We're bidding for a regional police tender: a multi-purpose six-rotor drone, about 100 a year. The same aircraft does area watch, loudspeaker, searchlight and drop jobs, and officers swap the modules at the roadside. It has to carry 3.5 kg. The tender sheet asks for 43 minutes of hover with no module and 20 with the full load, and for 6.8 kg ready to fly without a module. Price carries the most points and any shortfall has to be declared, so tell me early if you see one. Aim for €5,000 to build, modules excluded.

The modules come from other firms. They have a 38 mm Arca-Swiss dovetail clamp, 50 mm long, an M12 A-coded plug for 12 V at 2 A and an M12 D-coded plug for Ethernet. On the ground there must be room for a module 250 mm tall and 250 mm wide. In the air, whatever the aircraft stands on must be clear of a module's sideways view within 10 seconds. With the module off it has to go into a case of 1250 x 600 x 250 mm inside; anything that unscrews by hand may come off. One officer sets it up and changes the battery without tools. The pilot needs a forward view, and people below must see lights at night.

It works outdoors from -20 to 60 °C, and must keep flying through half an hour of rain at 2 mm a minute. A fully loaded touchdown at 0.7 m/s must leave nothing bent. We have our own assembly room and a small machine shop. Outside we can call on the usual suppliers for castings, composites, moulded and formed plastics, rubber, sheet metal, extrusions, turned and milled parts, springs, printing, textiles and circuit boards.

**Design reasoning**

## What the tender fixes

Mass, hover time and case size pull against each other. I size lift and structure for 11.3 kg: an estimated 7.8 kg of aircraft plus the 3.5 kg module, or 111 N. That estimate is already over the 6.8 kg asked, and I report it below.

Three load cases matter:
- **Full thrust:** 35 N at each rotor.
- **Loaded hover:** 111 / 6 = 18.5 N at each rotor.
- **Touchdown at 0.7 m/s:** 11.3 kg brings 2.8 J.

## Choosing the layout

| Question | Chosen | Alternative | Why it loses |
|---|---|---|---|
| Propeller | 18 inch, rotors 487.5 mm from centre | 15 inch, smaller frame | Hover power goes as 1/diameter: 750 x 18/15 = 900 W, so 36 minutes |
| Packing | Four arms swing 60° sideways, beside two fixed side arms | Arms drop down | Rotor 318 mm from the hinge plus a 44 mm pod hangs 362 mm deep; the case has 250 |
| Legs | Swing up 72° | Fixed | Standing height is 427 + 67 = 494 mm, and the legs stay in view |
| Arm tubes | Aluminium 28 x 0.8 | Carbon | 2.05 m of tube weighs 0.38 kg; carbon saves about 0.16 kg and costs more |
| Large shells | Vacuum-formed | Injection-moulded | 100 sets a year must repay a mould for a 500 mm shell |

The cost aim decides the last two rows. Neighbouring propellers clear each other by 487.5 - 457.2 = 30 mm. The side arms stay fixed because they carry the legs.

## Lift and energy

Each propeller is estimated to give 35 N on 0.83 N m at 5,200 rpm. Six give 210 N, 1.9 times the loaded weight. Loaded hover asks 0.83 x 18.5/35 = 0.44 N m of a motor rated at 0.5 N m, with 0.9 at peak. The drive is direct, and two 4 x 9 x 4 ball bearings carry the shaft.

The pack is 22.2 V, 27 Ah, or 600 Wh. Using nine tenths of it, 540 / 750 W gives 43 minutes empty, and 540 / 1,230 W gives 26 minutes loaded. Both powers are estimates.

Blades pivot on steel bushes, so they fold for the case. A squeezed rubber washer sets the friction, and the screw clamps metal to metal.

## Arms that fold and hold

Full thrust puts 35 x 0.318 = 11 N m on each hinge. A 26 mm high yoke between two flanges takes it, on a 6 mm pin set 17 mm to one side of the arm. A spring plunger 14 mm to the other side locks the arm, 31 mm from the pivot. It rides on a track and snaps in by itself, open or folded. A rubber buffer takes up its play.

In the side tubes, thrust gives 35 x 396 / 389 mm³ = 36 MPa at the pin holes of the outer clamp. Strength in flight is easy; stiffness is the concern. The arms are estimated to ring at 54 to 69 Hz, which overlaps the 52 to 63 Hz of hover, so blades are paired by weight and propellers balanced.

## Legs that lift and land

A raised leg has about 0.18 kg centred 0.32 m out: 0.57 N m. The gearmotor's 0.023 N m on an M3 screw, at 22% efficiency, gives 63 N at the nut and 1.25 N m at the raised leg. The rest covers friction and rotor wash. The 23.2 mm stroke at 3.3 mm/s takes 7 s.

A 623 ball bearing takes the screw's thrust. With the leg down, the nut runs past the fork onto a land, so landing loads bypass the screw.

If the skids alone absorb the touchdown, their four ends (69 N/mm each) see about 340 N each. At a 161 mm lever on 166 mm³ that is 330 MPa. 6061 would bend; 7075 springs back.

## Carrying the module

The dovetail shoe hangs on a bent cradle and two 12 mm rails. Each of the four rail eyes sits between two silicone cushions of 15 N/mm, which stay soft in the cold. The module then rides at about 28 Hz, and roughly a quarter of the 63 Hz shake of loaded hover gets through. Two screw heads, 52.5 mm apart inside, stop a slack clamp from sliding off.

## Materials and processes

| Pieces | Material | Process and what it asks |
|---|---|---|
| Canopy, lower shell | ASA | Vacuum forming and routing; 3 to 4° draft |
| Pod halves; lens; blades | ASA; PC; PA6-GF30 | Injection moulding; hundreds a year repay small open-and-shut tools |
| Tail cover, nose bracket, battery door, rail eyes | PA12 | Powder printing; no tool |
| Frame plates, motor plates, hub straps | 7075 | Laser cutting; flat |
| Root blocks, arm sockets, knuckles, propeller hubs | 7075 | Milling; cutter radii in corners |
| Half clamps, motor mounts, leg housings, motor carriers, tees, shoe | 6061 | Milling |
| Folding arms' tubes, struts, rails; side tubes, skids | 6061; 7075 | Sawn tube, drilled in jigs |
| Collars, spacers, lock barrels, knobs; shell posts | 6061 | Turning; sawn square bar |
| Hinge pins; lock pins, blade bushes; lock springs | Stainless 420; 303; 304 | Turning; coiling |
| Leg pins, barrel nuts | Brass | Turning |
| Battery tray, payload cradle | 5052 | Laser cutting and bending |
| Battery guides; skid caps | Phenolic laminate; EPDM | Laser cutting; compression moulding |
| Power and lamp boards | FR4 | Board maker, who lacquers them after soldering, with the contacts masked |

Motors, speed controllers, gearmotors, battery, flight controller, radio, satellite receiver, camera, safety switch, connectors, cushions and screws are bought.

## Wiring

Each arm tube holds two 14 AWG wires and one signal cable; the front right one also holds the antenna's cable. A bow inside the frame gives up the 21 mm that folding takes. Six motors at 650 W draw 176 A at most, through a 200 A plug. The payload has its own fused 12 V converter, so a shorted module does not take the radio down.

With a radio command alone, a slip on the remote could start the propellers beside the officer's hands. A sealed toggle switch in the tail's rear wall prevents that: at safe, the flight controller sends no throttle. The lever must be pulled before it tips, and the propellers must start no sooner than 10 s after it is set to live, to let the officer step back. Once they stop after a landing, they stay blocked until the lever has been set to safe and back to live, because the hand reaches it from under the rear propellers. A broken lead must read as safe on the ground; in flight the controller ignores the switch.

## Assembly and service

The lower plate takes the hinge blocks, power board, battery tray, nose and tail. The side arms, with their leg mechanisms, go into their clamps, and the top plate closes the frame. Folding arms are then plugged in through the hatch and pinned, and the flight controller covers the hatch. Lower shell, payload mount, canopy, legs, propellers and battery follow.

A folding arm comes off with the canopy and flight controller removed and the frame left closed. A side arm needs the payload mount, both shells, the hinge pins and the top plate off, which is the price of fixing it there. The battery slides out rearward after one knob is pulled.

## Check against the brief

| Target | Verdict |
|---|---|
| 3.5 kg payload | To be tested; estimated thrust is 1.9 times the weight |
| 43 minutes empty | To be tested; 43 calculated, with no margin and less in the cold; the bid must declare the cold figure once it is measured |
| 20 minutes loaded | To be tested; 26 calculated |
| 6.8 kg ready to fly | **Missed**: about 7.8 kg estimated; carbon tubes would not close the gap, and a smaller battery would miss the 43 minutes. Can the bid declare 7.8 kg? |
| Case 1250 x 600 x 250 mm | Met: 1,097 x 530 x 183 mm, blades folded inward, legs up, antenna unscrewed |
| No tools | Met: knobs and clamps by hand. One officer alone is to be tested: the 7.8 kg aircraft must be held clear of the ground for 7 s while its motors lower the legs, and again while they raise them for the case. The safety switch in its tail, set to safe, blocks the propellers whenever it is held, and while its module or battery is changed |
| Module room 250 x 250 mm | Met: 313 mm tall, 308 mm wide at the narrowest |
| Legs clear in 10 s | To be tested: 7 s at the gearmotor's nominal 400 rpm, longer if rotor wash slows it; the end sensors stop the nut 0.5 mm early, which leaves the raised skids about 18 mm above the module's face |
| Dovetail and M12 plugs | Met in size: 38 mm shoe, 52.5 mm between stops for the 50 mm clamp, A-coded and D-coded sockets. The modules' makers must confirm the pins, since the A-coded socket carries 22.2 V beside the 12 V |
| Forward view, night lights | View met: the nose camera looks out ahead of the shell. Lights not shown: a lamp sits under every rotor, but its LEDs and brightness must still be specified |
| Rain | To be tested; drains, potted speed controllers and lacquered circuit boards, but leg pivots and gearmotors are unsealed, and need covers if water stops them |
| -20 to 60 °C | To be tested |
| Touchdown at 0.7 m/s | To be tested by dropping; the side tubes reach 2 x 340 x 142 / 389 = 248 MPa at the outer clamp, close to the yield of 6061 and above its guaranteed 240 MPa, so these two tubes are 7075 like the skids, at a higher price; on slippery ground the barrel nut that locks each leg carries 2 x 340 x 84 / 13.8 = 4.1 kN, and its bending must be worked out before release, with a stronger metal than brass if it would stay bent; the cradle is estimated to take a set above 0.85 m/s |
| €5,000 | Not costed; all parts must be priced before the bid |

Two more weak spots remain. The arms' ringing is estimated to fall among the hover speeds, so stiffer tubes must be worked out now; it also needs a tap test and a speed sweep on the first aircraft. If the arms ring at a hover speed, they must be stiffened before any flight over people, at some weight, which the 43 minutes cannot spare. The whip antenna hangs 101 mm below the module's face on the front right arm, so a camera can see it. Do the police allow that? If not, a shorter antenna must be found.

Still open, and not yet in the model below:
- Any stiffening of the arms holds up the aircraft's release.
- So do the safety switch's 10 s delay and its response to a broken lead, which must be set in the flight controller.
- The barrel nuts' bending, the lamps' LEDs and brightness, the pins of the modules' plugs and the police's answer on the antenna hold it up too.
- The price, the cold hover time and the answer on 7.8 kg hold up only the bid.

design.py (build123d, millimetres) builds the pieces and their assembly, and ends with product, the parts list, where each made piece names the folder of its shop programs. Its other words: bodies: what moves as one, the first standing still; joins: how the copies of a body hold; joints: a tree, each at 0 in the pose drawn; stops: copies that meet at the end of a range; couples: gears, screws, belts and cables; followers: pushed along until they touch; springs: their two ends; cables: drawn only; order: each copy with the way it comes from, and how far; show: about six seconds of the product at work; yearly: how many are made in a year; spec: the ratings, loads, sizes and flows of such a product; drives: what moves each axis; tools: tool points with their payload; balances: it walks, flies, swims or balances. Part 1 of 4:

FILE: design.py
"""Multi-purpose folding hexacopter, 975 mm wheelbase."""

import functools
import math

from build123d import *


# Heights are measured from the plane of the arm tubes; the nose points to -y.
ROTOR_R = 975 / 2
# arm: angle from +x, angle of its blades from +x, +1 if the rotor turns anticlockwise from above
ARMS = {"right": (0, 93, 1), "rear right": (60, -28, -1), "rear left": (120, 29, 1),
        "left": (180, 94, -1), "front left": (240, -27, 1), "front right": (300, 24, -1)}
FOLDS = {"rear right": -1, "rear left": 1, "front left": -1, "front right": 1}  # the way each swings to its side arm
FOLD_ANGLE = 60

# Metric screws: pitch and clearance hole
PITCH = {2.5: 0.45, 3: 0.5, 4: 0.7, 5: 0.8, 10: 1.0}
M4_HOLE, M3_HOLE, M3_CLOSE, M25_HOLE, TAPPING_HOLE, TAPPING_PILOT = 4.5, 3.4, 3.1, 2.9, 2.6, 1.75
TAP_DEPTH = 7.5
LEAD_IN = 0.4

TUBE_D, TUBE_WALL = 28, 0.8
SLEEVE_D = 32
TUBE_FIT = 0.15  # drawn tube strays 0.08, and both faces are anodised
KEY_PIN_D, CROSS_PIN_L, CLAMP_PIN_L = 3, SLEEVE_D, 8  # spring pins key every tube at both ends, so that the rotors stand upright
FRAME_HALF, PLATE_T = 19, 1.5
DECK, KEEL = FRAME_HALF + PLATE_T, -FRAME_HALF - PLATE_T

# Arm hinge
HINGE_R, HINGE_SIDE, LOCK_SIDE, HINGE_PIN_D = 170, 17, 14, 6
PIN_PLAY = 0.04
LUG_R = 7.5
BLOCK_HALF = HINGE_SIDE + LUG_R
YOKE_R, YOKE_HALF_H, YOKE_PLAY, YOKE_FRONT, HEEL = 8, 13, 0.1, 9, 7
WEB_T, WEB_WINDOW, WEB_WINDOW_R, BLOCK_SCREW_Y = 7, (-17, 14.5), 3.2, 20.5
FLANGE_SCOOP = (-6.5, 9, 9.5)  # sides and depth of the bay between the lugs
# The plunger rides on a track from its hole (arm open) to a notch (arm folded), and snaps into either
LOCK_R = HINGE_SIDE + LOCK_SIDE
TRACK_R, TRACK_T, TRACK_END, TRACK_CORNER = (LOCK_R - 7, LOCK_R + 1), 4, FOLD_ANGLE + 13, 2.2
LOCK_HOLE_DEPTH, LOCK_CORE_DEPTH = 6.5, 7.2  # reamed, and drilled
# A rubber buffer in the stop face holds the yoke against the plunger with about 1 N m; it bulges into the ends of its slot
BUFFER, BUFFER_Y, BUFFER_SQUEEZE, BUFFER_SLOT_L = (5, 4), (WEB_WINDOW[0] - BLOCK_HALF) / 2, 0.8, 8
SOCKET_END, SOCKET_FLOOR, SOCKET_WAY_D, SOCKET_PIN_X = 47, 12, 22, 16.5
EAR_HALF, EAR_BOTTOM, EAR_SCREW_Z, EAR_SCREW_X, EAR_SEAT, EAR_SEAT_D = 5, -22.5, -18.2, (28, 41), 4.5, 6.2
SLIT_W, SLIT_START = 2, 19
PIN_FLATS, BARREL_FLATS, BARREL_FLATS_L = 8, 11, 5  # for spanners
PIN_HEAD_D, PIN_HEAD_H, PIN_THREAD, PIN_RELIEF_D, PIN_RELIEF = 10, 1.8, 7, 3, 1.2

# Plunger lock, from the face that its barrel seats on
LOCK_THREAD_D, LOCK_NECK, LOCK_RELIEF_D = 10, 7.2, 8.6
LOCK_D, LOCK_L, LOCK_FLOOR = 13, 12, 1.5
LOCK_TIP, LOCK_HEAD_FOOT, LOCK_GUIDE_D, LOCK_STEM_D, LOCK_TRAVEL, LOCK_STUD = 13, 2, 4, 3, 6, 4.5
SPRING_D, SPRING_WIRE, SPRING_COILS, SPRING_FREE = 5.6, 0.5, 7, 16
SPRING_FITTED = LOCK_HEAD_FOOT + LOCK_L - LOCK_FLOOR
KNOB_D, KNOB_H, KNOB_WAIST_D, KNOB_WAIST = 15, 7, 10, 2.5

# Half clamps on the side arms
CLAMP_T, CLAMP_HALF, CLAMP_GAP, CLAMP_SCREW_Y = 8, 21, 0.1, 17.3
SIDE_CLAMPS = (55, 91)
SIDE_TUBE_START = 48

# Motor pod, from the rotor's axis
POD_WALL = 1.4
POD_R, POD_LEDGE_R, POD_LEDGE_Z, POD_STEP, POD_MOUTH_R, POD_TOP = 44, 41, 24, 1, 33, 46
POD_FOOT_R, POD_FLOOR, POD_CORNER = 39.5, -25, 3
NECK_X = -62.5
# x, half width, height above and depth below the seam
NECK_ROWS = [(NECK_X, 16.6, 16.6, 16.6), (-54, 19.8, 18.4, 18.6), (-44, 25.3, 22.6, 21.4), (-33, 31.8, 29.5, 23.7), (-19, 37.5, 37, 24.4)]
COLLAR_L, COLLAR_SPIGOT_D, COLLAR_SPIGOT_L = 24, 30, 5
# The motor mount is a sleeve, bonded and pinned on the tube's end
TUBE_END, MOUNT_X, MOUNT_PIN_X, MOUNT_WAY_D = -8, (-26.5, -6.5), -17, 24
MOUNT_HALF, MOUNT_FLANGE_T, MOUNT_BLEND, MOUNT_SCREW_X, MOUNT_SCREW_Y = 22.5, 2.5, 3.2, (-23, -10), 19.3
FOOT_HALF, FOOT_L, FOOT_TAP_Y, FOOT_TAP_DEPTH = 12.5, 8, 9.5, 5.3
MOTOR_PLATE_T, MOTOR_PLATE_HOLE, POD_BOSS_R, POD_BOSS_ANGLES, POD_BOSS_D = 3, 12, 34.5, (0, 120, 240), 5
MOTOR_Z = FRAME_HALF + MOTOR_PLATE_T
POD_RIB_ANGLES, POD_RIB_T = (50, 115, 245, 310), 1.1
WELL_D, WELL_ROOF = 6.2, 1.5
ANTENNA_X, SMA_HOLE = 2, 6.5  # SMA bulkhead, 1/4-36; a vent in the other five pods
# The wash enters round the bell, passes the controller's fins and leaves through 950 mm2 of slots, which also drain the pod
VENT_W, VENT_R, VENT_ANGLES, CROSS_VENT_X, CROSS_VENT_L = 3.5, (20, 34), range(60, 301, 15), (10, 15.5), 26
LENS_DRAIN_D = 1.5
LENS_R, LENS_ANGLE, LENS_W, LENS_H, LENS_WALL = 29, 27, 14, 11, 1.3
LAMP_WINDOW, LAMP_T, LAMP_LEAD = (8, 17), 1.0, (26.8, -4.5)
LAMP_SCREWS = [(LENS_R * math.cos(math.radians(LENS_ANGLE)), s * LENS_R * math.sin(math.radians(LENS_ANGLE))) for s in (-1, 1)]
LAMP_OUTLINE = [(21.5, -16.8), (30, -16.8), (34.5, -9), (34.5, 9), (30, 16.8), (21.5, 16.8)]
ESC_X, ESC_SIZE, ESC_EAR, ESC_SCREW = 15, (30, 36, 11), 2, (23, 21.5)
ESC_FINS, ESC_FIN, ESC_FIN_PITCH = 7, (1, 8), 3

# Outrunner 5010, from its base: four M3 on a 25 mm circle, propeller seat with a 4 mm pilot and two M3 at 12 mm
MOTOR_PCD, MOTOR_BASE_D, MOTOR_BASE_H, MOTOR_TUBE_D = 25, 38, 5, 12
STATOR_D, STATOR_Z, STATOR_H, SLOTS, MAGNETS = 50, 9, 10, 24, 28
BELL_D, BELL_Z, BELL_TOP, SEAT_D, SEAT_Z, SHAFT_D, PROP_SCREW_Y = 58.4, 7, 25, 18, 27, 4, 6
BEARING_Z = (1.5, 16)

# Propeller, 18 x 7.5 inch, folding: 35 N on 0.83 N m at 5200 rpm, so that six lift 1.9 times the loaded aircraft
# Blades are paired by weight and each propeller is balanced, since the arms ring near hovering speed
HUB_T, STRAP_T, HUB_D, HUB_LUG_D, HUB_WAIST = 3, 2, 20, 13, 9
BLADE_PIVOT, BLADE_ROOT_R, BLADE_ROOT_T, BLADE_FLARE = 18, 7, 4, 12
BUSH_D, BUSH_BORE, THRUST_WASHER = 5, 3.1, (5.1, 12, 0.5)
BLADE_STACK = BLADE_ROOT_T + 2 * THRUST_WASHER[2]
BLADE_SPRING, BLADE_SQUEEZE = (5.1, 12, 1.5), 0.3  # a rubber washer sets the friction
BUSH_L = BLADE_STACK + BLADE_SPRING[2] - BLADE_SQUEEZE  # the screw clamps the strap on the bush
PROP_R = 18 * 25.4 / 2
ROOT_END = 17
ROOT_HALF = BLADE_ROOT_R / math.cos(math.radians(BLADE_FLARE)) + ROOT_END * math.tan(math.radians(BLADE_FLARE))
# from the pivot: span, leading edge, trailing edge, rise, pitch angle, thickness, thickness at the edges, arch of the underside
BLADE_ROWS = [(ROOT_END, ROOT_HALF, -ROOT_HALF, 0, 0, BLADE_ROOT_T, BLADE_ROOT_T, 0), (31, 13, -16.5, -0.2, 10.5, 3.8, 2, 0.3),
              (47, 15, -23, -0.7, 18, 3.3, 1, 1), (65, 15.5, -24.5, -0.6, 18, 3, 0.8, 1.5), (87, 15, -23.5, 0.2, 15.5, 2.7, 0.8, 1.6),
              (112, 14, -21, 1, 13, 2.4, 0.8, 1.5), (139, 13, -18, 1.8, 11, 2.1, 0.8, 1.3), (165, 11.5, -14.5, 2.6, 9.5, 1.8, 0.8, 1.1),
              (190, 9.5, -11, 3.3, 8.5, 1.5, 0.8, 0.8), (213, 7, -7, 4, 7.5, 1.3, 0.8, 0.5)]
TIP_R = 6
SCREW_HEAD_R = 2.75
BLADE_SWING = round(180 - math.degrees(math.asin((BLADE_ROOT_R + SCREW_HEAD_R) / math.hypot(BLADE_PIVOT, PROP_SCREW_Y))
                                       + math.atan2(PROP_SCREW_Y, BLADE_PIVOT)) - BLADE_FLARE, 1)

# Leg mechanism, x from the leg's pivot
LEG_X, LEG_Z, LEG_SPLAY, LEG_L, LEG_PIN_D = 149.5, -35, 12.5, 388, 5
LEG_SWING, LEVER = 72, 13
NUT_X, NUT_Z, NUT_D = LEVER * math.tan(math.radians(LEG_SWING / 2)), LEG_Z + LEVER, 6
# With the leg down the nut runs on, out of the fork and onto a land, so that landing loads pass by the screw
NUT_LOCK_X, LAND_END, LAND_PLAY, HEEL_X = 13.8, 14.8, 0.2, -19
NUT_STROKE = NUT_LOCK_X + NUT_X
HOUSING_X, SLEEVE_END, SLEEVE_FOOT, HOUSING_HALF, HOUSING_BOTTOM, PIVOT_BOSS_R = (-48, 20.5), 7.5, -12.5, 11, -29, 7
HOUSING_NOSE_TOP = -14.6
HOUSING_WINDOWS, HOUSING_WINDOW, HOUSING_WINDOW_Z, HOUSING_BOLTS = (-24.5, -8.5), (8, 16), 1, (-40, 2)
CHANNEL_W, CHANNEL_TOP, CHANNEL_X, CHANNEL_CORNER, END_WALL_BOTTOM = 12.2, -15.3, (-18, 17.5), 3.2, -26
GEARMOTOR_X, GEARMOTOR, GEARMOTOR_FLOAT, LEAD_SCREW_L, SCREW_TIP = -25, (26, 12, 10), 0.5, 42, (2, 3.3)
# A 623 ball bearing between two thin nuts takes the screw's thrust both ways, and a bush carries its tip
THRUST_X, THRUST_BEARING, THIN_NUT_T, TIP_BUSH = -22.2, (3, 10, 4), 1.5, (2, 4, 3)
CARRIER_X, CARRIER_T, CARRIER_SLOT, CARRIER_SCREW_X, CARRIER_SCREW_Y = (-53, -16.4), 2, 7, (-42, -22), 8.4
# Two Hall switches lie evenly beyond the ends of the nut's stroke. Each sees the south pole of a magnet in the nut coming, and stops it 0.5 short of the end
SENSOR_X, SENSOR, SENSOR_EAR, SENSOR_SCREW_X, SENSOR_PITCH, MAGNET = (-41, -22, 19), (8, 3.5), 2, (-37, -27), 28, (3, 2)
TONGUE_T, TONGUE_HALF, FORK_HALF, FORK_L, FORK_SLOT, FORK_GAP, FORK_GAP_ROOT = 12, 6.5, 6, 18.5, NUT_D + 0.3, 4, 8
LEVER_ANGLE = LEG_SWING / 2 + LEG_SPLAY
KNUCKLE_D, KNUCKLE_FLATS, KNUCKLE_TOP, KNUCKLE_END, KNUCKLE_FLOOR, KNUCKLE_BOLT = 29, 28, -20, -56, -23, -32
LEG_PIN_HEAD, LEG_PIN_TAP = (10, 1.5), 6.5
STRUT_D, SKID_D, SKID_L = 25, 16, 396
SKID_WALL = 1
TEE_TOP, TEE_FLOOR, TEE_BOLT, TEE_SLEEVE_D, TEE_FLATS, TEE_SLEEVE_L, TEE_BLEND, TEE_DRAIN_D = 36, 12, 24, 21, 20, 44, 3.2, 14
CAP_D, CAP_L, CAP_END = 26, 31, 6
SKID_Z = LEG_Z - LEG_L * math.cos(math.radians(LEG_SPLAY))
ARM_Z = CAP_D / 2 - SKID_Z  # the arm tubes above the floor


def on_arm(along, across):
    """The plan point on the rear right arm's line, moved across it toward the side arm."""
    a = math.radians(ARMS["rear right"][0])
    return along * math.cos(a) + across * math.sin(a), along * math.sin(a) - across * math.cos(a)


def all_four(x, y):
    return [(x, y), (-x, y), (-x, -y), (x, -y)]


def both_sides(half):
    """A whole outline from its right half, which runs from nose to tail."""
    return half + [(-x, *rest) for x, *rest in reversed(half)]


def fore_and_aft(rear):
    """A right half from its rear quarter."""
    return [(x, -y, *rest) for x, y, *rest in reversed(rear)] + rear


# Centre frame
WAIST_X, PLATE_END, NOSE_PLATE, TAIL_PLATE = 64, 177, (38, -222), (44, 200)
POST_ALONG, POST_ACROSS, POST_SIDE, POST_SCREW_Z = 112, 21, 8, 6
SPACER_D = 6
WAIST_SPACERS, WAIST_BLEND = all_four(59, 47), 10  # they brace the plates where the legs' load comes in from the side clamps
RAIL_X, HANGER_Y = 155 / 2, 106  # payload rails: 12 mm tubes at 155 mm centres
HANGERS, END_SPACERS = all_four(RAIL_X, HANGER_Y), all_four(28, 168)
STANDOFF_L, RUBBER_WASHER = 6, (3, 8, 2)
DAMPER, DAMPER_WAIST_D, DAMPER_INSERT = (9, 12), 4, 4.5  # the flight controller rides at 30 Hz, under the rotors' 50 to 87
HANGER_L, HANGER_HOLE, HANGER_SLEEVE, HANGER_WASHER = 10, 7.5, (6.5, 11, 8), (6.5, 11, 1)  # the shell floats on the payload's standoffs
SQUEEZE = 0.2
# Each rail's eye lies between two cushions on a through bolt: the rubber is only ever squeezed, and the payload rides at 28 Hz
CUSHION, CUSHION_SPIGOT_D, CUSHION_SQUEEZE, CUSHION_WASHER = (5, 14, 10), 8, 1, (3.2, 15, 1.5)
EYE_D, EYE_T, EYE_SOCKET, EYE_PLAY = 16, 4, (8.5, 10.5, 24.5), 0.3  # the socket's back, floor and mouth, from the bolt
CUSHION_STACK = 2 * (CUSHION[2] - CUSHION_SQUEEZE) + EYE_T
RAIL_D, RAIL_WALL, RAIL_L, RAIL_BOLT_Y = 12, 1, 2 * (HANGER_Y - EYE_SOCKET[1]), 20

SHELL_WALL = 1.4
SHELL_SEAM = 0.4  # each rim stands this far from the plane of the tubes
CANOPY_DRAFT, LOWER_DRAFT = 3, 4
NOSE_Y, TAIL_Y, SHOULDER_HALF, SCALLOP_X, SIDE_SHOULDER = -238, 264, 28.5, 70, (112, 27)
# right half of the rim, nose to tail: x, y, corner radius
SHELL_PLAN = [(42, NOSE_Y, 8), (68, -183, 80),
              *fore_and_aft([(*SIDE_SHOULDER, 8), (SCALLOP_X, SIDE_SHOULDER[1], 8), (*on_arm(90.6, SHOULDER_HALF), 30), (*on_arm(182, SHOULDER_HALF), 7)]),
              (67, 168, 70), (51, TAIL_Y, 7)]
# roof sections: y, ridge (half width, height), foot of the bevel (x, z), crease (x, z), shoulder height at SHOULDER_X
CANOPY_ROWS = [(-246, 38, 19, 45, 14, 52, 12, 10), (-205, 39, 37, 49, 28, 57, 25, 21), (-150, 39, 52, 52, 38, 61, 34, 25),
               (-80, 38, 63, 52, 48, 63, 42, 25), (0, 36, 67, 51, 53, 63, 45, 25), (80, 31, 67, 45, 54, 59, 45, 25),
               (150, 27, 64, 40, 51, 55, 42, 25), (210, 23, 60, 35, 46, 49, 43, 33), (272, 19, 55, 31, 41, 42, 53, 49)]
TAIL_BEVEL = (257, 263)  # start and end of a bevel where the hot sheet takes no sharp edge
SHOULDER_X, SHOULDER_SAG = 122, 0.22  # the shoulders sweep down from the crease in a hollow arc
TRIM_R, SKIRT_END, EAVE_X, EAVE_HALF = 4.2, 140, 102, 23.5
# what the router takes off the right side, leaving an eave over each arm
SIDE_TRIM = fore_and_aft([(EAVE_X, EAVE_HALF, 3), (79, EAVE_HALF, TRIM_R), (79, 34, TRIM_R), (116, 34, TRIM_R)])
FRONT_TRIM = [(x, -y, r) for x, y, r in [(*on_arm(SKIRT_END, 35), TRIM_R), (*on_arm(SKIRT_END, 25), TRIM_R), (*on_arm(173, 25), 3), (64.5, 180, 84),
                                         (42.5, 228, TRIM_R), (52, 232, TRIM_R), (76, 186, 20), (*on_arm(190, 35), TRIM_R)]]
REAR_TRIM = [(*on_arm(SKIRT_END, 35), TRIM_R), (*on_arm(SKIRT_END, 25), TRIM_R), (*on_arm(173, 25), 3), (65, 164, 45),
             (59, 193, TRIM_R), (70, 195, TRIM_R), (80, 172, 10), (*on_arm(190, 35), TRIM_R)]
SHELL_HOLE = 4.5
LOWER_FLOOR = KEEL - STANDOFF_L - RUBBER_WASHER[2] + SQUEEZE - SHELL_WALL
CHIN_PLAN = [(35, -231, 8), (58, -178, 80)]  # at its floor the lower shell draws in from the rim's first two corners
LOWER_END, LOWER_CORNER, LOWER_TRIM_DEPTH = 121.5, 3, 34
BELLY_HALF, BELLY_BOTTOM, BELLY_DRAFT, BELLY_FRONT, BELLY_CORNER = 52, -95.5, 3, (-150, -97), 5
BELLY_DRAINS, BELLY_DRAIN_D = both_sides([(40, -91)]), 4  # at the belly's lowest edge in forward flight
LOWER_SIDE_TRIM = [(76, -34, TRIM_R), (116, -34, TRIM_R), (116, 34, TRIM_R), (76, 34, TRIM_R)]
LOWER_FRONT_TRIM = [(x, -y, TRIM_R) for x, y in (on_arm(SKIRT_END, 35), on_arm(SKIRT_END, -5), on_arm(164, -31), on_arm(205, -31), on_arm(205, 35))]
LOWER_REAR_TRIM = [(x, y, TRIM_R) for x, y in (on_arm(SKIRT_END, 35), on_arm(SKIRT_END, -16), on_arm(165, -16), on_arm(165, 35))]
LOWER_NOSE_TRIM = [(x, y, TRIM_R) for x, y in both_sides([(31.5, -244), (31.5, -223)])]
PAYLOAD_SOCKETS, PAYLOAD_SOCKET_HOLE, PAYLOAD_SOCKET_D = [(13, -166), (-13, -166)], 12.2, 15  # M12, power and data, facing down under the chin
TAIL_START, TAIL_WALL, TAIL_PAD, TAIL_SCREWS = 180, 1.5, (32, 3), [(-22, 191), (22, 191)]
# Safety switch in the tail's rear wall: M12 x 1 bush; lever's diameter, length and tilt
SWITCH_X, SWITCH_Z, SWITCH_HOLE, SWITCH_BODY, SWITCH_BUSH, SWITCH_LEVER = 32, -9, 12.2, (18, 13, 20), 7, (5, 16, 10)
RAMP_W, RAMP_L, RAMP_RISE = 10, 24, 4.2  # leads the battery's lock pin down, and on along a rib of the lower plate

# Nose
CAMERA, CAMERA_Y, CAMERA_Z, CAMERA_LENS_D, CAMERA_SCREW_Y = (41, 21, 21), -246, -19.5, 14, -236
STATUS_LAMP, STATUS_Z, STATUS_Y = (54, 3, 5), -5, -237
BRACKET_WALL, BRACKET_SCREWS, BRACKET_FRONT, BRACKET_BACK = 2, [(-24, -212), (24, -212)], (29, -233), (54, -180)
CHEEK_T, CAMERA_PLAY = 4, 0.3

# Battery bay
BATTERY, BATTERY_FRONT, BATTERY_TOP = (92, 210, 66), -88, -24
BATTERY_BOTTOM, BATTERY_BACK = BATTERY_TOP - BATTERY[2], BATTERY_FRONT + BATTERY[1]
# Foam pads grip the pack from above and from both sides, and a foam buffer presses it back against its lock pin
PAD, PAD_GAP, SIDE_PAD_Z, END_PAD, END_GAP, END_PAD_Z = (6, 180, 2), 1.5, -31.5, (50, 12, 4), 3, -70
TRAY_T, TRAY_BEND, TRAY_HALF, TRAY_FLANGE, TRAY_Y = 1, 1, BATTERY[0] / 2 + PAD_GAP, 59, (-87, 116)
TRAY_TABS, TRAY_TAB_W, TRAY_SCREW_X = (-66, 66), 30, 54.5
TRAY_STOP_Y, TRAY_STOP_W, TRAY_STOP_TOP = BATTERY_FRONT - END_GAP, 56, 0.5 - FRAME_HALF  # the end stop stands in a slot of the lower plate, against the plug's force
TRAY_RIB, TRAY_RIB_Z = 10, (-85, KEEL - 1.5)  # the end stop's edges are bent forward to stiffen it
PLUG, PLUG_Z, PLUG_NOSE, PLUG_SCREW_X = (50, 14, 16), -48, (28, 15, 12), 21
PLUG_FLOAT, GROMMET, GROMMET_LIP = 1, (4, 6.4), 1  # the plug floats on two grommets, and follows the pack
PLUG_Y = TRAY_STOP_Y - TRAY_T - GROMMET_LIP
CONTACT_D, CONTACT_X, CONTACT_REACH = 8, 7, 10  # beyond the plug's nose
GUIDE, GUIDE_X, GUIDE_Y = (6, 190, KEEL - BATTERY_TOP - PAD_GAP), 40, 18
DOOR_LOCK_HOLE = 6.6
DOOR_T, DOOR_SCREWS, DOOR_LOCK_Y, DOOR_LUG_TOP = 2.5, [(x, z) for x in (-34, 34) for z in (-36, -78)], BATTERY_BACK + 14, -23.3
PULL, PULL_SLOT, PULL_Z = (66, 35, 5), (42, 27), -74

# Payload cradle and its Arca-Swiss 38 mm dovetail shoe
CRADLE_T, CRADLE_BEND, CRADLE_W, CRADLE_HALF, CRADLE_BOTTOM, CRADLE_FLANGE = 2, 2, 54, 60, -103, 85
CRADLE_WINDOW, CRADLE_WINDOW_Z = (30, 30), -80
SHOE, SHOE_NECK, SHOE_LAND, SHOE_SCREWS = (38, 66, 8), 30, 1, all_four(9, 18)
SHOE_STOPS = [(0, -29), (0, 29)]  # the heads of two safety screws keep a slack clamp from sliding off
EYE_Z = KEEL - HANGER_L - CUSHION_WASHER[2] - CUSHION_STACK / 2
RAIL_Z = EYE_Z - (EYE_D - EYE_T) / 2

# Electronics
BOARD, BOARD_T, BOARD_HOLE, BOARD_SCREWS, BOARD_LIFT = (60, 130), 2, 3.2, all_four(24, 59), 15
BOARD_HATCH = (67, 134)  # the board lifts out through the top plate
BOARD_Z = -FRAME_HALF + BOARD_LIFT
# XT60PW sockets lie flat and open outward; lengths are from their solder pins
OUTLET_Y, OUTLET_X, OUTLET_PITCH, OUTLET_HOLE = (-38, 0, 38), 17.5, 7.2, 2.7
OUTLET, OUTLET_BODY, OUTLET_NOSE, ARM_PLUG_L = (15.5, 8.2), (-1.8, 7.7), (7.7, 13.8, 6.4), 16
INLET_Y, INLET_X, TERMINAL, TERMINAL_PINS, TERMINAL_PITCH, TERMINAL_HOLE = -56, 8, (10, 10, 8), 4, 2.54, 1.5  # press-fit M5 terminals
TERMINAL_GRIP = 0.08  # the pins are square, and only their corners cut into the plated holes
LUG, LUG_BARREL = (5.3, 10, 1.2), (7, 7, 18)  # ring, and the barrel's diameter, start and end
SIGNAL_X, SIGNAL_Y = 24, (-12, 12.5, 25)  # the sockets for the front, side and rear arms
SOCKETS = {"controller": (-8, 51), "radio": (-22.5, -50.5), "nose": (22.5, -50.5), "payload": (0, 59.5), "legs": (11, 51.5)}
CONTROLLER, CONTROLLER_FLANGE, CONTROLLER_DAMPERS = (44, 52, 16), (90, 52, 2), all_four(40, 20)
RADIO, RADIO_Y, RADIO_SCREWS = (46, 62, 16), -102, [(0, -124), (0, -80)]
LEG_BOX, LEG_BOX_Y, LEG_BOX_SCREWS = (40, 22, 11), 81, [(-14, 81), (14, 81)]
GNSS_D, GNSS_H, GNSS_Y, GNSS_LIFT, GNSS_SCREWS = 50, 14, 122, 20, [(-14, 122), (14, 122)]
ANTENNA_L, ANTENNA_PLUG = 170, (9, 16)

UP, DOWN = (Align.CENTER, Align.CENTER, Align.MIN), (Align.CENTER, Align.CENTER, Align.MAX)


# ---------------------------------------------------------------- features


def drilled(d, depth):
    """A hole down from each active location."""
    Cylinder(d / 2, depth, align=DOWN, mode=Mode.SUBTRACT)


def tapped(d, depth):
    """A blind tapped hole; its core is drilled two pitches deeper."""
    drilled(d, depth)
    drilled(d - PITCH[d], depth + 2 * PITCH[d])


def lead_in(d, size=LEAD_IN):
    """A 45 degree chamfer on the mouth of a hole."""
    Cone(d / 2, d / 2 + size, size, align=DOWN, mode=Mode.SUBTRACT)


def spanner_flats(across, z0, z1):
    with Locations(*[(0, s * (across / 2 + 2), (z0 + z1) / 2) for s in (-1, 1)]):
        Box(20, 4, abs(z1 - z0), mode=Mode.SUBTRACT)


def facing(origin, way):
    """A location whose z points the given way."""
    return Location(Plane(origin, z_dir=way))


def rounded(corners):
    """A polygon of (x, y, corner radius)."""
    area = sum(a[0] * b[1] - a[1] * b[0] for a, b in zip(corners, corners[1:] + corners[:1]))
    with BuildSketch() as outline:
        Polygon(*[c[:2] for c in corners[:: 1 if area > 0 else -1]], align=None)
        for x, y, r in corners:
            if r:
                fillet(outline.vertices().sort_by_distance((x, y, 0))[0], r)
    return outline.sketch


def turned(points):
    """The solid of a half section of (radius, z) about z."""
    with BuildPart() as part:
        with BuildSketch(Plane.XZ):
            Polygon(*points, align=None)
        revolve(axis=Axis.Z)
    return part.part


def tube(d, length, holes=(), wall=TUBE_WALL):
    """A length of tube along z, with cross holes (z, direction, diameter)."""
    with BuildPart() as part:
        with BuildSketch():
            Circle(d / 2)
            Circle(d / 2 - wall, mode=Mode.SUBTRACT)
        extrude(amount=length)
        for z, way, hole_d in holes:
            with Locations(facing(Vector(0, 0, z) + Vector(way) * d, way)):
                drilled(hole_d, 2 * d)
    return part.part


def left_and_right(corners):
    return [rounded(corners), rounded([(-x, y, r) for x, y, r in corners])]


def inset_line(points, wall):
    """A line of (u, v) points moved by wall to its right, with mitred corners."""
    normals = [Vector(b[1] - a[1], a[0] - b[0]).normalized() for a, b in zip(points, points[1:])]
    pairs = zip([normals[0]] + normals, normals + [normals[-1]])
    return [tuple(Vector(p) + (m + n) * (wall / (1 + m.dot(n))))[:2] for p, (m, n) in zip(points, pairs)]


def tan(angle):
    return math.tan(math.radians(angle))


def polar(r, angle):
    return r * math.cos(math.radians(angle)), r * math.sin(math.radians(angle))


# ---------------------------------------------------------------- shells


def rim(inset=0.0, chin=0.0):
    """The shells' outline in plan; chin is the share of the way to the lower shell's floor."""
    nose = [tuple(a + (b - a) * chin for a, b in zip(*pair)) for pair in zip(SHELL_PLAN, CHIN_PLAN)]
    outline = rounded(both_sides(nose + SHELL_PLAN[len(nose):]))
    with BuildSketch() as plan:
        add(outline)
        if inset:
            offset(amount=-inset)
    return plan.sketch


def roof_section(row, wall):
    y, ridge_x, ridge_z, bevel_x, bevel_z, crease_x, crease_z, shoulder_z = row
    hollow = ((crease_x + SHOULDER_X) / 2, shoulder_z + (crease_z - shoulder_z) * SHOULDER_SAG)
    line = [(0, ridge_z), (ridge_x, ridge_z), (bevel_x, bevel_z), (crease_x, crease_z), hollow, (SHOULDER_X, shoulder_z)]
    _, ridge, bevel, crease, hollow, tip = inset_line(line, wall)
    with BuildSketch(Plane.XZ.offset(-y)) as section:
        with BuildLine():
            Polyline(*[(-x, z) for x, z in (crease, bevel, ridge)], ridge, bevel, crease)
            for s in (1, -1):
                ThreePointArc(*[(s * x, z) for x, z in (crease, hollow, tip)])
            Polyline(tip, (tip[0], -30), (-tip[0], -30), (-tip[0], tip[1]))
        make_face()
    return section.sketch


@functools.cache
def canopy_body(wall=0.0, below=0.0):
    """The canopy as a solid; with wall, the room under it, which runs on below the rim."""
    plan = Pos(0, 0, SHELL_SEAM - below) * rim(wall - below * tan(CANOPY_DRAFT))
    sections = [roof_section(row, wall) for row in CANOPY_ROWS]
    (start, end), (before, last) = TAIL_BEVEL, CANOPY_ROWS[-2:]
    rows = [[a + (b - a) * (y - wall * tan(22.5) - before[0]) / (last[0] - before[0]) for a, b in zip(before, last)] for y in TAIL_BEVEL]
    inside_bevel = loft([roof_section(row, wall + inset) for row, inset in zip(rows, (-1, end - start - 1))], ruled=True)
    with BuildPart() as bevel:
        with Locations((0, rows[0][0], 30)):
            Box(140, end - start, 40, align=(Align.CENTER, Align.MIN, Align.MIN))
        add(inside_bevel, mode=Mode.SUBTRACT)
    with BuildPart() as body:
        loft(sections)
        extrude(plan, 72 + below, taper=CANOPY_DRAFT, mode=Mode.INTERSECT)
        add(bevel.part, mode=Mode.SUBTRACT)
    return body.part


def canopy_trims():
    return [*left_and_right(SIDE_TRIM), *left_and_right(FRONT_TRIM), *left_and_right(REAR_TRIM)]


def canopy_screws(across):
    """Where the four canopy screws cross a plane beside the arms, and the way their heads face."""
    ways = all_four(*on_arm(0, 1))
    return [((*p, POST_SCREW_Z), (*w, 0)) for p, w in zip(all_four(*on_arm(POST_ALONG, across)), ways)]


def make_canopy():
    outer, room, trims = canopy_body(), canopy_body(SHELL_WALL, 5), canopy_trims()
    with BuildPart() as part:
        add(outer)
        add(room, mode=Mode.SUBTRACT)
        for trim in trims:
            extrude(trim, 60, dir=(0, 0, 1), mode=Mode.SUBTRACT)
        with Locations(*[facing(p, w) for p, w in canopy_screws(SHOULDER_HALF + 2)]):
            drilled(SHELL_HOLE, 6)
    return part.part


@functools.cache
def lower_body(wall=0.0, above=0.0):
    """The lower shell as a solid, before its tail is cut off; with wall, the room in it."""
    floor, bottom, back = LOWER_FLOOR + wall, BELLY_BOTTOM + wall, LOWER_END + 25
    plans = [Pos(0, 0, -SHELL_SEAM - depth) * rim(wall + depth * tan(LOWER_DRAFT), depth / (-SHELL_SEAM - LOWER_FLOOR)) for depth in (-above, -SHELL_SEAM - floor)]
    slope = (BELLY_FRONT[1] - BELLY_FRONT[0]) / (LOWER_FLOOR - BELLY_BOTTOM)
    with BuildPart() as belly:
        for z in (bottom, floor + 4):
            half = BELLY_HALF - wall + (z - BELLY_BOTTOM) * tan(BELLY_DRAFT)
            front = BELLY_FRONT[1] - (z - BELLY_BOTTOM) * slope + wall * math.hypot(1, slope)
            rear = back - wall + (z - BELLY_BOTTOM) * tan(BELLY_DRAFT)
            with BuildSketch(Plane.XY.offset(z)):
                Polygon((-half, front), (half, front), (half, rear), (-half, rear), align=None)
        loft(ruled=True)
        fillet(belly.edges().filter_by(lambda e: e.center().Z < floor), BELLY_CORNER - wall)
    with BuildPart() as body:
        loft(plans, ruled=True)
        fillet(body.edges().group_by(Axis.Z)[0], LOWER_CORNER - wall)
        add(belly.part)
    return body.part


def lower_trims():
    return [*left_and_right(LOWER_SIDE_TRIM), *left_and_right(LOWER_FRONT_TRIM), *left_and_right(LOWER_REAR_TRIM), rounded(LOWER_NOSE_TRIM)]


LOWER_SCREWS = END_SPACERS[2:]
LOWER_HOLES = [*[(p, SHELL_HOLE) for p in LOWER_SCREWS], *[(p, HANGER_HOLE) for p in HANGERS], *[(p, PAYLOAD_SOCKET_D + 2) for p in PAYLOAD_SOCKETS]]


def make_lower_shell():
    outer, room, trims = lower_body(), lower_body(SHELL_WALL, 5), lower_trims()
    with BuildPart() as part:
        add(outer)
        add(room, mode=Mode.SUBTRACT)
        split(bisect_by=Plane.XZ.offset(-LOWER_END), keep=Keep.TOP)
        for trim in trims:
            extrude(trim, LOWER_TRIM_DEPTH, dir=(0, 0, -1), mode=Mode.SUBTRACT)
        for at, d in LOWER_HOLES:
            with Locations((*at, LOWER_FLOOR + 3)):
                drilled(d, 4)
        with Locations(*[(x, y, BELLY_BOTTOM + SHELL_WALL) for x, y in BELLY_DRAINS]):
            drilled(BELLY_DRAIN_D, SHELL_WALL)
    return part.part


def make_tail_cover():  # closes the canopy's tail from below
    outer, inner = rim(), rim(TAIL_WALL)
    with BuildPart() as part:
        extrude(Pos(0, 0, -FRAME_HALF) * outer, FRAME_HALF - SHELL_SEAM - 0.4)
        split(bisect_by=Plane.XZ.offset(-TAIL_START), keep=Keep.BOTTOM)
        extrude(Pos(0, 0, TAIL_WALL - FRAME_HALF) * inner, FRAME_HALF, mode=Mode.SUBTRACT)
        with BuildSketch(Plane.XY.offset(-FRAME_HALF)):  # the floor is thicker where it is bolted
            add(outer)
            with Locations((0, TAIL_START)):
                Rectangle(200, TAIL_PAD[0], align=(Align.CENTER, Align.MIN), mode=Mode.INTERSECT)
        extrude(amount=TAIL_PAD[1])
        keel_start, ramp_start = TAIL_PLATE[1] + 0.4, TAIL_Y - RAMP_L
        with BuildSketch(Plane.YZ):  # keel, flush with the lower plate
            Polygon((keel_start, KEEL), (TAIL_Y, KEEL), (TAIL_Y, -FRAME_HALF), (keel_start, -FRAME_HALF), align=None)
        extrude(amount=RAMP_W / 2, both=True)
        with BuildSketch(Plane.YZ):  # roof of the ramp
            Polygon((ramp_start, -FRAME_HALF), (TAIL_Y, -FRAME_HALF), (TAIL_Y, KEEL + RAMP_RISE + TAIL_WALL), (ramp_start, TAIL_WALL - FRAME_HALF), align=None)
        extrude(amount=RAMP_W / 2 + TAIL_WALL, both=True)
        with BuildSketch(Plane.YZ):
            Polygon((ramp_start, KEEL), (TAIL_Y, KEEL), (TAIL_Y, KEEL + RAMP_RISE), align=None)
        extrude(amount=RAMP_W / 2, both=True, mode=Mode.SUBTRACT)
        with Locations(*[(x, y, 0) for x, y in TAIL_SCREWS]):
            drilled(M3_HOLE, FRAME_HALF)
        with Locations(facing((SWITCH_X, TAIL_Y, SWITCH_Z), (0, 1, 0))):  # safety switch
            drilled(SWITCH_HOLE, 2 * TAIL_WALL)
        with Locations(*[(s * 20, TAIL_Y - 10, 0) for s in (-1, 1)]):  # drains
            drilled(4, FRAME_HALF)
    return part.part


def make_nose_bracket():
    (back_x, back_y), (face_x, face_y), (front_x, front_y) = BRACKET_BACK, BRACKET_FRONT, NOSE_PLATE
    wall, cheek = BRACKET_WALL, CAMERA[0] / 2 + CAMERA_PLAY
    camera_top = CAMERA_Z + CAMERA[2] / 2 + 0.5
    with BuildPart() as part:
        with BuildSketch(Plane.XY.offset(-FRAME_HALF)):  # side walls, seen under the canopy's eaves
            Polygon(*both_sides([(face_x, face_y), (back_x, back_y)]), align=None)
        extrude(amount=FRAME_HALF + 14)
        with BuildSketch(Plane.XY.offset(wall - FRAME_HALF)):
            Polygon(*both_sides([(face_x - wall + 0.7, face_y + wall), (back_x - wall, back_y + 1)]), align=None)
        extrude(amount=40, mode=Mode.SUBTRACT)
        with BuildSketch(Plane.XY.offset(-FRAME_HALF)):
            Polygon(*both_sides([(front_x - 2, -204), (back_x - 7, back_y + 1)]), align=None)
        extrude(amount=wall, mode=Mode.SUBTRACT)
        with Locations((0, STATUS_Y, camera_top)):  # seat of the status lamp
            Box(STATUS_LAMP[0] + 2, face_y + wall - STATUS_Y, 7.3, align=(Align.CENTER, Align.MIN, Align.MIN))
        with Locations((0, CAMERA_SCREW_Y - 4, camera_top)):  # cheeks that hold the camera
            Box(2 * (cheek + CHEEK_T), front_y - 2 - (CAMERA_SCREW_Y - 4), 16, align=(Align.CENTER, Align.MIN, Align.MAX))
        with Locations((0, CAMERA_Y, camera_top)):
            Box(2 * cheek, CAMERA[1] + 1.5, 30, align=(Align.CENTER, Align.MIN, Align.MAX), mode=Mode.SUBTRACT)
        with Locations(facing((40, CAMERA_SCREW_Y, CAMERA_Z), (1, 0, 0))):
            drilled(M25_HOLE, 70)
        with Locations(facing((0, STATUS_Y, STATUS_Z), (0, -1, 0))):  # the lamp's lead
            drilled(3, 10)
        with Locations(*[(x, y, -10) for x, y in BRACKET_SCREWS]):
            drilled(M3_HOLE, 10)
    return part.part


# ---------------------------------------------------------------- centre frame


BLOCK_SCREW_X = -YOKE_R - WEB_T / 2
PLATE_HALF = fore_and_aft([(SIDE_CLAMPS[1] + CLAMP_T / 2, CLAMP_HALF + 0.5, 3), (WAIST_X, CLAMP_HALF + 0.5, WAIST_BLEND),
                           (*on_arm(2 * (WAIST_X - on_arm(0, BLOCK_HALF)[0]), BLOCK_HALF), 25), (*on_arm(HINGE_R + LUG_R, BLOCK_HALF), LUG_R)])
FRAME_SCREWS = [*HANGERS, *END_SPACERS, *WAIST_SPACERS, *all_four(*on_arm(POST_ALONG, POST_ACROSS)),
                *[p for s in (-1, 1) for p in all_four(*on_arm(HINGE_R + BLOCK_SCREW_X, s * BLOCK_SCREW_Y))]]
SIDE_BOLTS = [p for x in SIDE_CLAMPS for p in all_four(x, CLAMP_SCREW_Y)]
PIVOTS, LOCKS = all_four(*on_arm(HINGE_R, HINGE_SIDE)), all_four(*on_arm(HINGE_R, -LOCK_SIDE))
TRAY_SCREWS = [(s * TRAY_SCREW_X, y) for s in (-1, 1) for y in TRAY_TABS]
CLAMP_WINDOW = [(63, -11, 4), (83, -11, 4), (83, 11, 4), (63, 11, 4)]


def plate_corner(y):
    """Where the line of the hinge lugs' ends reaches y."""
    return (HINGE_R + LUG_R) * 2 - y * tan(60), y


def four_windows(corners):
    return [rounded([(sx * x, sy * y, r) for x, y, r in corners]) for sx, sy in all_four(1, 1)]


def make_top_plate():
    corner_x, corner_y = plate_corner(PLATE_END)
    outline = rounded(both_sides([(corner_x, -corner_y, 8), *PLATE_HALF, (corner_x, corner_y, 8)]))
    windows = [*four_windows([(30, 77, 4), (58, 77, 4), (66, 100, 5), (70, 118, 5), (52, 152, 5), (30, 152, 5)]),
               *four_windows([(42, 56, 4), (51, 56, 4), (51, 66, 4), (42, 66, 4)]),
               *left_and_right(CLAMP_WINDOW)]
    with BuildPart() as part:
        with BuildSketch():
            add(outline)
            add(windows, mode=Mode.SUBTRACT)
            for y, size in ((0, BOARD_HATCH), (RADIO_Y, (38, 28)), (-147, (38, 24)), (102, (38, 22)), (146, (38, 26))):
                with Locations((0, y)):
                    RectangleRounded(*size, 5, mode=Mode.SUBTRACT)
            with Locations(*FRAME_SCREWS, *SIDE_BOLTS, *CONTROLLER_DAMPERS, *RADIO_SCREWS, *LEG_BOX_SCREWS, *GNSS_SCREWS):
                Circle(M3_HOLE / 2, mode=Mode.SUBTRACT)
            with Locations(*PIVOTS):
                Circle(HINGE_PIN_D / 2 + 0.2, mode=Mode.SUBTRACT)
        extrude(amount=PLATE_T)
    return part.part


def make_lower_plate():
    nose_x, nose_y = plate_corner(171)
    outline = rounded(both_sides([(*NOSE_PLATE, 5), (nose_x, -nose_y, 4), *PLATE_HALF, (*plate_corner(PLATE_END), 8), (*TAIL_PLATE, 6)]))
    windows = [*four_windows([(48, 84, 4), (66, 96, 4), (70, 118, 4), (48, 150, 4)]), *left_and_right(CLAMP_WINDOW),
               *left_and_right([(RAMP_W / 2, 146, 4), (21, 146, 4), (21, 182, 4), (RAMP_W / 2, 182, 4)])]
    with BuildPart() as part:
        with BuildSketch():
            add(outline)
            add(windows, mode=Mode.SUBTRACT)
            for y, size in ((0, (62, 96)), (-75, (62, 13)), (-126, (62, 56)), (-190, (50, 24)), (96, (62, 56))):
                with Locations((0, y)):
                    RectangleRounded(*size, 6, mode=Mode.SUBTRACT)
            with Locations((0, TRAY_STOP_Y - TRAY_T / 2)):
                SlotCenterToCenter(TRAY_STOP_W + 0.6, TRAY_T + 0.6, mode=Mode.SUBTRACT)
            with Locations(*FRAME_SCREWS, *SIDE_BOLTS, *BOARD_SCREWS, *TRAY_SCREWS, *BRACKET_SCREWS, *TAIL_SCREWS):
                Circle(M3_HOLE / 2, mode=Mode.SUBTRACT)
            with Locations(*PIVOTS):
                Circle(M4_HOLE / 2, mode=Mode.SUBTRACT)
            with Locations((0, DOOR_LOCK_Y + LOCK_PIN_R - DOOR_LOCK_HOLE / 2)):  # the pin bears on its rear edge
                Circle(DOOR_LOCK_HOLE / 2, mode=Mode.SUBTRACT)
            with Locations(*LOCKS):
                Circle(LOCK_THREAD_D / 2 + 0.2, mode=Mode.SUBTRACT)
            with Locations(*PAYLOAD_SOCKETS):
                Circle(PAYLOAD_SOCKET_HOLE / 2, mode=Mode.SUBTRACT)
        extrude(amount=PLATE_T)
    return part.part


def make_spacer():
    with BuildPart() as part:
        Cylinder(SPACER_D / 2, 2 * FRAME_HALF)
        chamfer(part.edges().filter_by(GeomType.CIRCLE), 0.3)
        with Locations(*[facing((0, 0, s * FRAME_HALF), (0, 0, s)) for s in (1, -1)]):
            tapped(3, TAP_DEPTH)
    return part.part


def make_shell_post():
    with BuildPart() as part:
        Box(POST_SIDE, POST_SIDE, 2 * FRAME_HALF)
        with Locations(*[facing((0, 0, s * FRAME_HALF), (0, 0, s)) for s in (1, -1)]):
            tapped(3, TAP_DEPTH)
        with Locations(facing((POST_SIDE / 2, 0, POST_SCREW_Z), (1, 0, 0))):
            drilled(3, POST_SIDE)
    return part.part


def make_half_clamp():
    """The tube lies along x; the flat back is up."""
    with BuildPart() as part:
        with BuildSketch(Plane.YZ):
            with Locations((0, CLAMP_GAP)):
                Rectangle(2 * CLAMP_HALF, FRAME_HALF - CLAMP_GAP, align=(Align.CENTER, Align.MIN))
            Circle(TUBE_D / 2, mode=Mode.SUBTRACT)
        extrude(amount=CLAMP_T / 2, both=True)
        with Locations(*[(0, s * CLAMP_SCREW_Y, FRAME_HALF) for s in (-1, 1)]):
            drilled(M3_HOLE, FRAME_HALF)
        with Locations((0, 0, FRAME_HALF)):
            drilled(KEY_PIN_D, FRAME_HALF)
    return part.part


# ---------------------------------------------------------------- arm hinge, x from the hinge line


def make_root_block():
    back, fork, (lock_side, pivot_side, scoop) = -YOKE_R - WEB_T, 2 * (YOKE_HALF_H + YOKE_PLAY), FLANGE_SCOOP
    plan = rounded([(back, -BLOCK_HALF, 1), (LUG_R, -BLOCK_HALF, LUG_R), (LUG_R, lock_side, LUG_R - 2.5), (LUG_R - scoop, lock_side, 4.4),
                    (LUG_R - scoop, pivot_side, 4.4), (LUG_R, pivot_side, LUG_R - 2.5), (LUG_R, BLOCK_HALF, LUG_R), (back, BLOCK_HALF, 1)])
    with BuildPart() as part:
        extrude(plan, FRAME_HALF, both=True)
        with Locations((-YOKE_R, 0, 0)):  # the fork; its floor stops the arm
            Box(30, 60, fork, align=(Align.MIN, Align.CENTER, Align.CENTER), mode=Mode.SUBTRACT)
        with BuildSketch(Plane.YZ):  # way for the cables and the plunger's track
            with Locations((sum(WEB_WINDOW) / 2, 0)):
                RectangleRounded(WEB_WINDOW[1] - WEB_WINDOW[0], fork, WEB_WINDOW_R)
        extrude(amount=back, mode=Mode.SUBTRACT)
        with BuildSketch(Plane.YZ.offset(-YOKE_R)):  # the buffer's slot
            with Locations((BUFFER_Y, 0)):
                SlotOverall(BUFFER_SLOT_L, BUFFER[0], rotation=90)
        extrude(amount=BUFFER_SQUEEZE - BUFFER[1], mode=Mode.SUBTRACT)
        for s in (1, -1):  # both faces alike, so that one block serves left and right
            with Locations(facing((0, HINGE_SIDE, s * FRAME_HALF), (0, 0, s))):
                drilled(HINGE_PIN_D, FRAME_HALF)
                lead_in(HINGE_PIN_D)
            with Locations(facing((0, -LOCK_SIDE, s * FRAME_HALF), (0, 0, s))):
                drilled(LOCK_THREAD_D, FRAME_HALF)
            with Locations(*[facing((BLOCK_SCREW_X, y, s * FRAME_HALF), (0, 0, s)) for y in (-BLOCK_SCREW_Y, BLOCK_SCREW_Y)]):
                tapped(3, TAP_DEPTH)
    return part.part


def on_track(r, angle):
    """Where the plunger's path lies on the yoke, with the arm folded by an angle."""
    return polar(r, -90 - angle)[0], HINGE_SIDE + polar(r, -90 - angle)[1]


def keeled_ring(half, bottom):
    """The sleeve's section, drawn out below to a flat."""
    r = SLEEVE_D / 2
    touch = polar(r, math.degrees(math.atan2(bottom, half) + math.acos(r / math.hypot(half, bottom))))
    with BuildSketch() as section:
        with BuildLine():
            ThreePointArc(touch, (0, r), (-touch[0], touch[1]))
            Polyline((-touch[0], touch[1]), (-half, bottom), (half, bottom), touch)
        make_face()
    return section.sketch

@functools.cache
def make_arm_socket_ccw():
    """For the arms that fold anticlockwise from above."""
    # the heel lies at the fold angle to the yoke's back, and stops the folded arm
    corner = (-YOKE_R, HINGE_SIDE + YOKE_R * tan(FOLD_ANGLE / 2))
    reach, r = YOKE_R * tan(FOLD_ANGLE / 2) + HEEL, SLEEVE_D / 2
    heel = (corner[0] + polar(reach, 90 - FOLD_ANGLE)[0], corner[1] + polar(reach, 90 - FOLD_ANGLE)[1])
    yoke = rounded([(*corner, YOKE_R), (*heel, 1), (YOKE_FRONT, r + 1, 0), (YOKE_FRONT, -r - 1, 0), (-2, 0.5 - BLOCK_HALF, 4), (-YOKE_R, 0.5 - BLOCK_HALF, 1)])
    sleeve = keeled_ring(EAR_HALF, EAR_BOTTOM)
    inner_root, outer_root = [(-YOKE_R, HINGE_SIDE - math.sqrt(radius ** 2 - YOKE_R ** 2)) for radius in (TRACK_R[0], TRACK_R[1] + TRACK_CORNER)]
    with BuildSketch() as track:
        with Locations((0, HINGE_SIDE)):
            Circle(TRACK_R[1])
            Circle(TRACK_R[0], mode=Mode.SUBTRACT)
        Polygon((0, HINGE_SIDE), on_track(2 * LOCK_R, TRACK_END), on_track(2 * LOCK_R, 0), align=None, mode=Mode.INTERSECT)
        with Locations(Pos(*on_track(LOCK_R + 5, FOLD_ANGLE)) * Rot(0, 0, 90 - FOLD_ANGLE)):
            SlotCenterToCenter(10, HINGE_PIN_D + 0.1, mode=Mode.SUBTRACT)
        add(yoke)
        fillet(track.vertices().sort_by_distance((*inner_root, 0))[0], TRACK_CORNER)
    with BuildPart() as part:
        extrude(yoke, YOKE_HALF_H, both=True)
        extrude(Pos(0, 0, -YOKE_HALF_H) * track.sketch, TRACK_T, dir=(0, 0, 1))
        with Locations(facing((*outer_root, -YOKE_HALF_H), (0, 0, -1))):  # relief for the cutter
            drilled(2 * TRACK_CORNER, TRACK_T + 0.3)
        extrude(Plane.YZ.offset(YOKE_FRONT) * sleeve, SOCKET_END - YOKE_FRONT, dir=(1, 0, 0))  # sleeve with its clamping ear
        with Locations(facing((SOCKET_END, 0, 0), (1, 0, 0))):
            drilled(TUBE_D + TUBE_FIT, SOCKET_END - SOCKET_FLOOR)
            lead_in(TUBE_D + TUBE_FIT)
            drilled(SOCKET_WAY_D, SOCKET_END + YOKE_R + 1)
        with BuildSketch(Plane.XY.offset(-TUBE_D / 2 + 1)):
            SlotCenterPoint((SOCKET_END, 0), (SLIT_START + SLIT_W / 2, 0), SLIT_W)
        extrude(amount=-12, mode=Mode.SUBTRACT)
        for x in EAR_SCREW_X:
            with Locations(facing((x, -r, EAR_SCREW_Z), (0, -1, 0))):
                drilled(EAR_SEAT_D, r - EAR_SEAT)
                drilled(M3_HOLE, r)
                drilled(3, 2 * r)
        with Locations(facing((SOCKET_PIN_X, -r - 1, 0), (0, -1, 0))):
            drilled(KEY_PIN_D, 2 * r + 2)
        with Locations(*[facing((0, HINGE_SIDE, s * YOKE_HALF_H), (0, 0, s)) for s in (1, -1)]):
            drilled(HINGE_PIN_D, YOKE_HALF_H)
            lead_in(HINGE_PIN_D)
        with Locations(facing((0, -LOCK_SIDE, -YOKE_HALF_H), (0, 0, -1))):
            drilled(HINGE_PIN_D, LOCK_HOLE_DEPTH)
            drilled(HINGE_PIN_D - 0.2, LOCK_CORE_DEPTH)
            lead_in(HINGE_PIN_D)
    return part.part


def make_arm_socket_cw():
    socket = make_arm_socket_ccw()
    with BuildPart() as part:
        add(mirror(socket, Plane.XZ, mode=Mode.PRIVATE))
    return part.part


HINGE_PIN_L = DECK - KEEL - PLATE_T - 0.2
HINGE_PIN_PROFILE = [(0, -HINGE_PIN_L - PIN_THREAD - 1), (1.5, -HINGE_PIN_L - PIN_THREAD - 1), (2, -HINGE_PIN_L - PIN_THREAD - 0.5), (2, -HINGE_PIN_L),
                     ((HINGE_PIN_D - PIN_PLAY) / 2 - 0.5, -HINGE_PIN_L), ((HINGE_PIN_D - PIN_PLAY) / 2, -HINGE_PIN_L + 0.5), ((HINGE_PIN_D - PIN_PLAY) / 2, 0),
                     (PIN_HEAD_D / 2, 0), (PIN_HEAD_D / 2, PIN_HEAD_H), (0, PIN_HEAD_H)]


def make_hinge_pin():
    with BuildPart() as part:
        with BuildSketch(Plane.XZ):
            Polygon(*HINGE_PIN_PROFILE, align=None)
            with Locations((PIN_RELIEF_D / 2, -HINGE_PIN_L)):  # thread relief
                Rectangle(2, PIN_RELIEF, align=(Align.MIN, Align.MAX), mode=Mode.SUBTRACT)
        revolve(axis=Axis.Z)
        spanner_flats(PIN_FLATS, 0, PIN_HEAD_H)
    return part.part


LOCK_BARREL_PROFILE = [(0, LOCK_NECK), (LOCK_THREAD_D / 2 - 0.7, LOCK_NECK), (LOCK_THREAD_D / 2, LOCK_NECK - 0.7), (LOCK_THREAD_D / 2, 0),
                       (LOCK_D / 2, 0), (LOCK_D / 2, -LOCK_L), (0, -LOCK_L)]


def make_lock_barrel():
    with BuildPart() as part:
        with BuildSketch(Plane.XZ):
            Polygon(*LOCK_BARREL_PROFILE, align=None)
            with Locations((LOCK_RELIEF_D / 2, 0)):  # thread relief
                Rectangle(2, PLATE_T, align=(Align.MIN, Align.MIN), mode=Mode.SUBTRACT)
        revolve(axis=Axis.Z)
        with Locations((0, 0, LOCK_NECK)):
            drilled(HINGE_PIN_D + 0.1, LOCK_NECK + LOCK_L - LOCK_FLOOR)
            lead_in(HINGE_PIN_D + 0.1)
            drilled(LOCK_STEM_D + 0.2, LOCK_NECK + LOCK_L)
        spanner_flats(BARREL_FLATS, -LOCK_L, BARREL_FLATS_L - LOCK_L)
    return part.part


LOCK_PIN_R, LOCK_STOP = HINGE_PIN_D / 2 - 0.05, -LOCK_L + LOCK_FLOOR + LOCK_TRAVEL
LOCK_PIN_PROFILE = [(0, -LOCK_L - LOCK_STUD), (LOCK_STEM_D / 2 - 0.4, -LOCK_L - LOCK_STUD), (LOCK_STEM_D / 2, -LOCK_L - LOCK_STUD + 0.4), (LOCK_STEM_D / 2, LOCK_STOP),
                    (LOCK_GUIDE_D / 2, LOCK_STOP), (LOCK_GUIDE_D / 2, LOCK_HEAD_FOOT), (LOCK_PIN_R, LOCK_HEAD_FOOT),
                    (LOCK_PIN_R, LOCK_TIP - 0.6), (LOCK_PIN_R - 0.6, LOCK_TIP), (0, LOCK_TIP)]


def make_lock_pin():
    with BuildPart() as part:
        with BuildSketch(Plane.XZ):
            Polygon(*LOCK_PIN_PROFILE, align=None)
        revolve(axis=Axis.Z)
    return part.part


def make_lock_spring():
    with BuildPart() as part:
        with BuildSketch():
            Circle(SPRING_D / 2)
            Circle(SPRING_D / 2 - SPRING_WIRE, mode=Mode.SUBTRACT)
        extrude(amount=SPRING_FITTED)
    return part.part


KNOB_PROFILE = [(0, 0), (KNOB_WAIST_D / 2, 0), (KNOB_WAIST_D / 2, -KNOB_WAIST), (KNOB_D / 2 - 0.5, -KNOB_WAIST), (KNOB_D / 2, -KNOB_WAIST - 0.5),
                (KNOB_D / 2, -KNOB_H), (0, -KNOB_H)]


def make_lock_knob():
    with BuildPart() as part:
        with BuildSketch(Plane.XZ):
            Polygon(*KNOB_PROFILE, align=None)
        revolve(axis=Axis.Z)
        drilled(LOCK_STEM_D, KNOB_H)
    return part.part


# ---------------------------------------------------------------- arms and motor pods


SIDE_TUBE_L = ROTOR_R + TUBE_END - SIDE_TUBE_START
FOLDING_TUBE_L = ROTOR_R + TUBE_END - HINGE_R - SOCKET_FLOOR
SIDE_TUBE_HOLES = [*[(LEG_X + x - SIDE_TUBE_START, (0, 1, 0), M3_CLOSE) for x in HOUSING_BOLTS], *[(x - SIDE_TUBE_START, (1, 0, 0), KEY_PIN_D) for x in SIDE_CLAMPS],
                   (SIDE_TUBE_L + MOUNT_PIN_X - TUBE_END, (0, 1, 0), KEY_PIN_D)]
FOLDING_TUBE_HOLES = [(z, (0, 1, 0), KEY_PIN_D) for z in (SOCKET_PIN_X - SOCKET_FLOOR, FOLDING_TUBE_L + MOUNT_PIN_X - TUBE_END)]


def make_side_tube():
    return tube(TUBE_D, SIDE_TUBE_L, SIDE_TUBE_HOLES)


def make_folding_tube():
    return tube(TUBE_D, FOLDING_TUBE_L, FOLDING_TUBE_HOLES)


COLLAR_BORE = TUBE_D + TUBE_FIT
COLLAR_PROFILE = [(0, COLLAR_SPIGOT_L), (COLLAR_SPIGOT_D / 2, COLLAR_SPIGOT_L), (COLLAR_SPIGOT_D / 2, 0), (SLEEVE_D / 2, 0), (SLEEVE_D / 2, -COLLAR_L), (0, -COLLAR_L)]


def make_collar():
    with BuildPart() as part:
        with BuildSketch(Plane.XZ):
            Polygon(*COLLAR_PROFILE, align=None)
        revolve(axis=Axis.Z)
        with Locations(facing((0, 0, -COLLAR_L), (0, 0, -1))):
            drilled(COLLAR_BORE, COLLAR_L + COLLAR_SPIGOT_L)
            lead_in(COLLAR_BORE)
    return part.part


MOTOR_SCREWS = [polar(MOTOR_PCD / 2, a) for a in (45, 135, 225, 315)]
POD_BOSSES = [polar(POD_BOSS_R, a) for a in POD_BOSS_ANGLES]
MOUNT_SCREWS = [(x, s * MOUNT_SCREW_Y) for x in MOUNT_SCREW_X for s in (-1, 1)]
ESC_SCREWS = [(ESC_SCREW[0], s * ESC_SCREW[1]) for s in (-1, 1)]
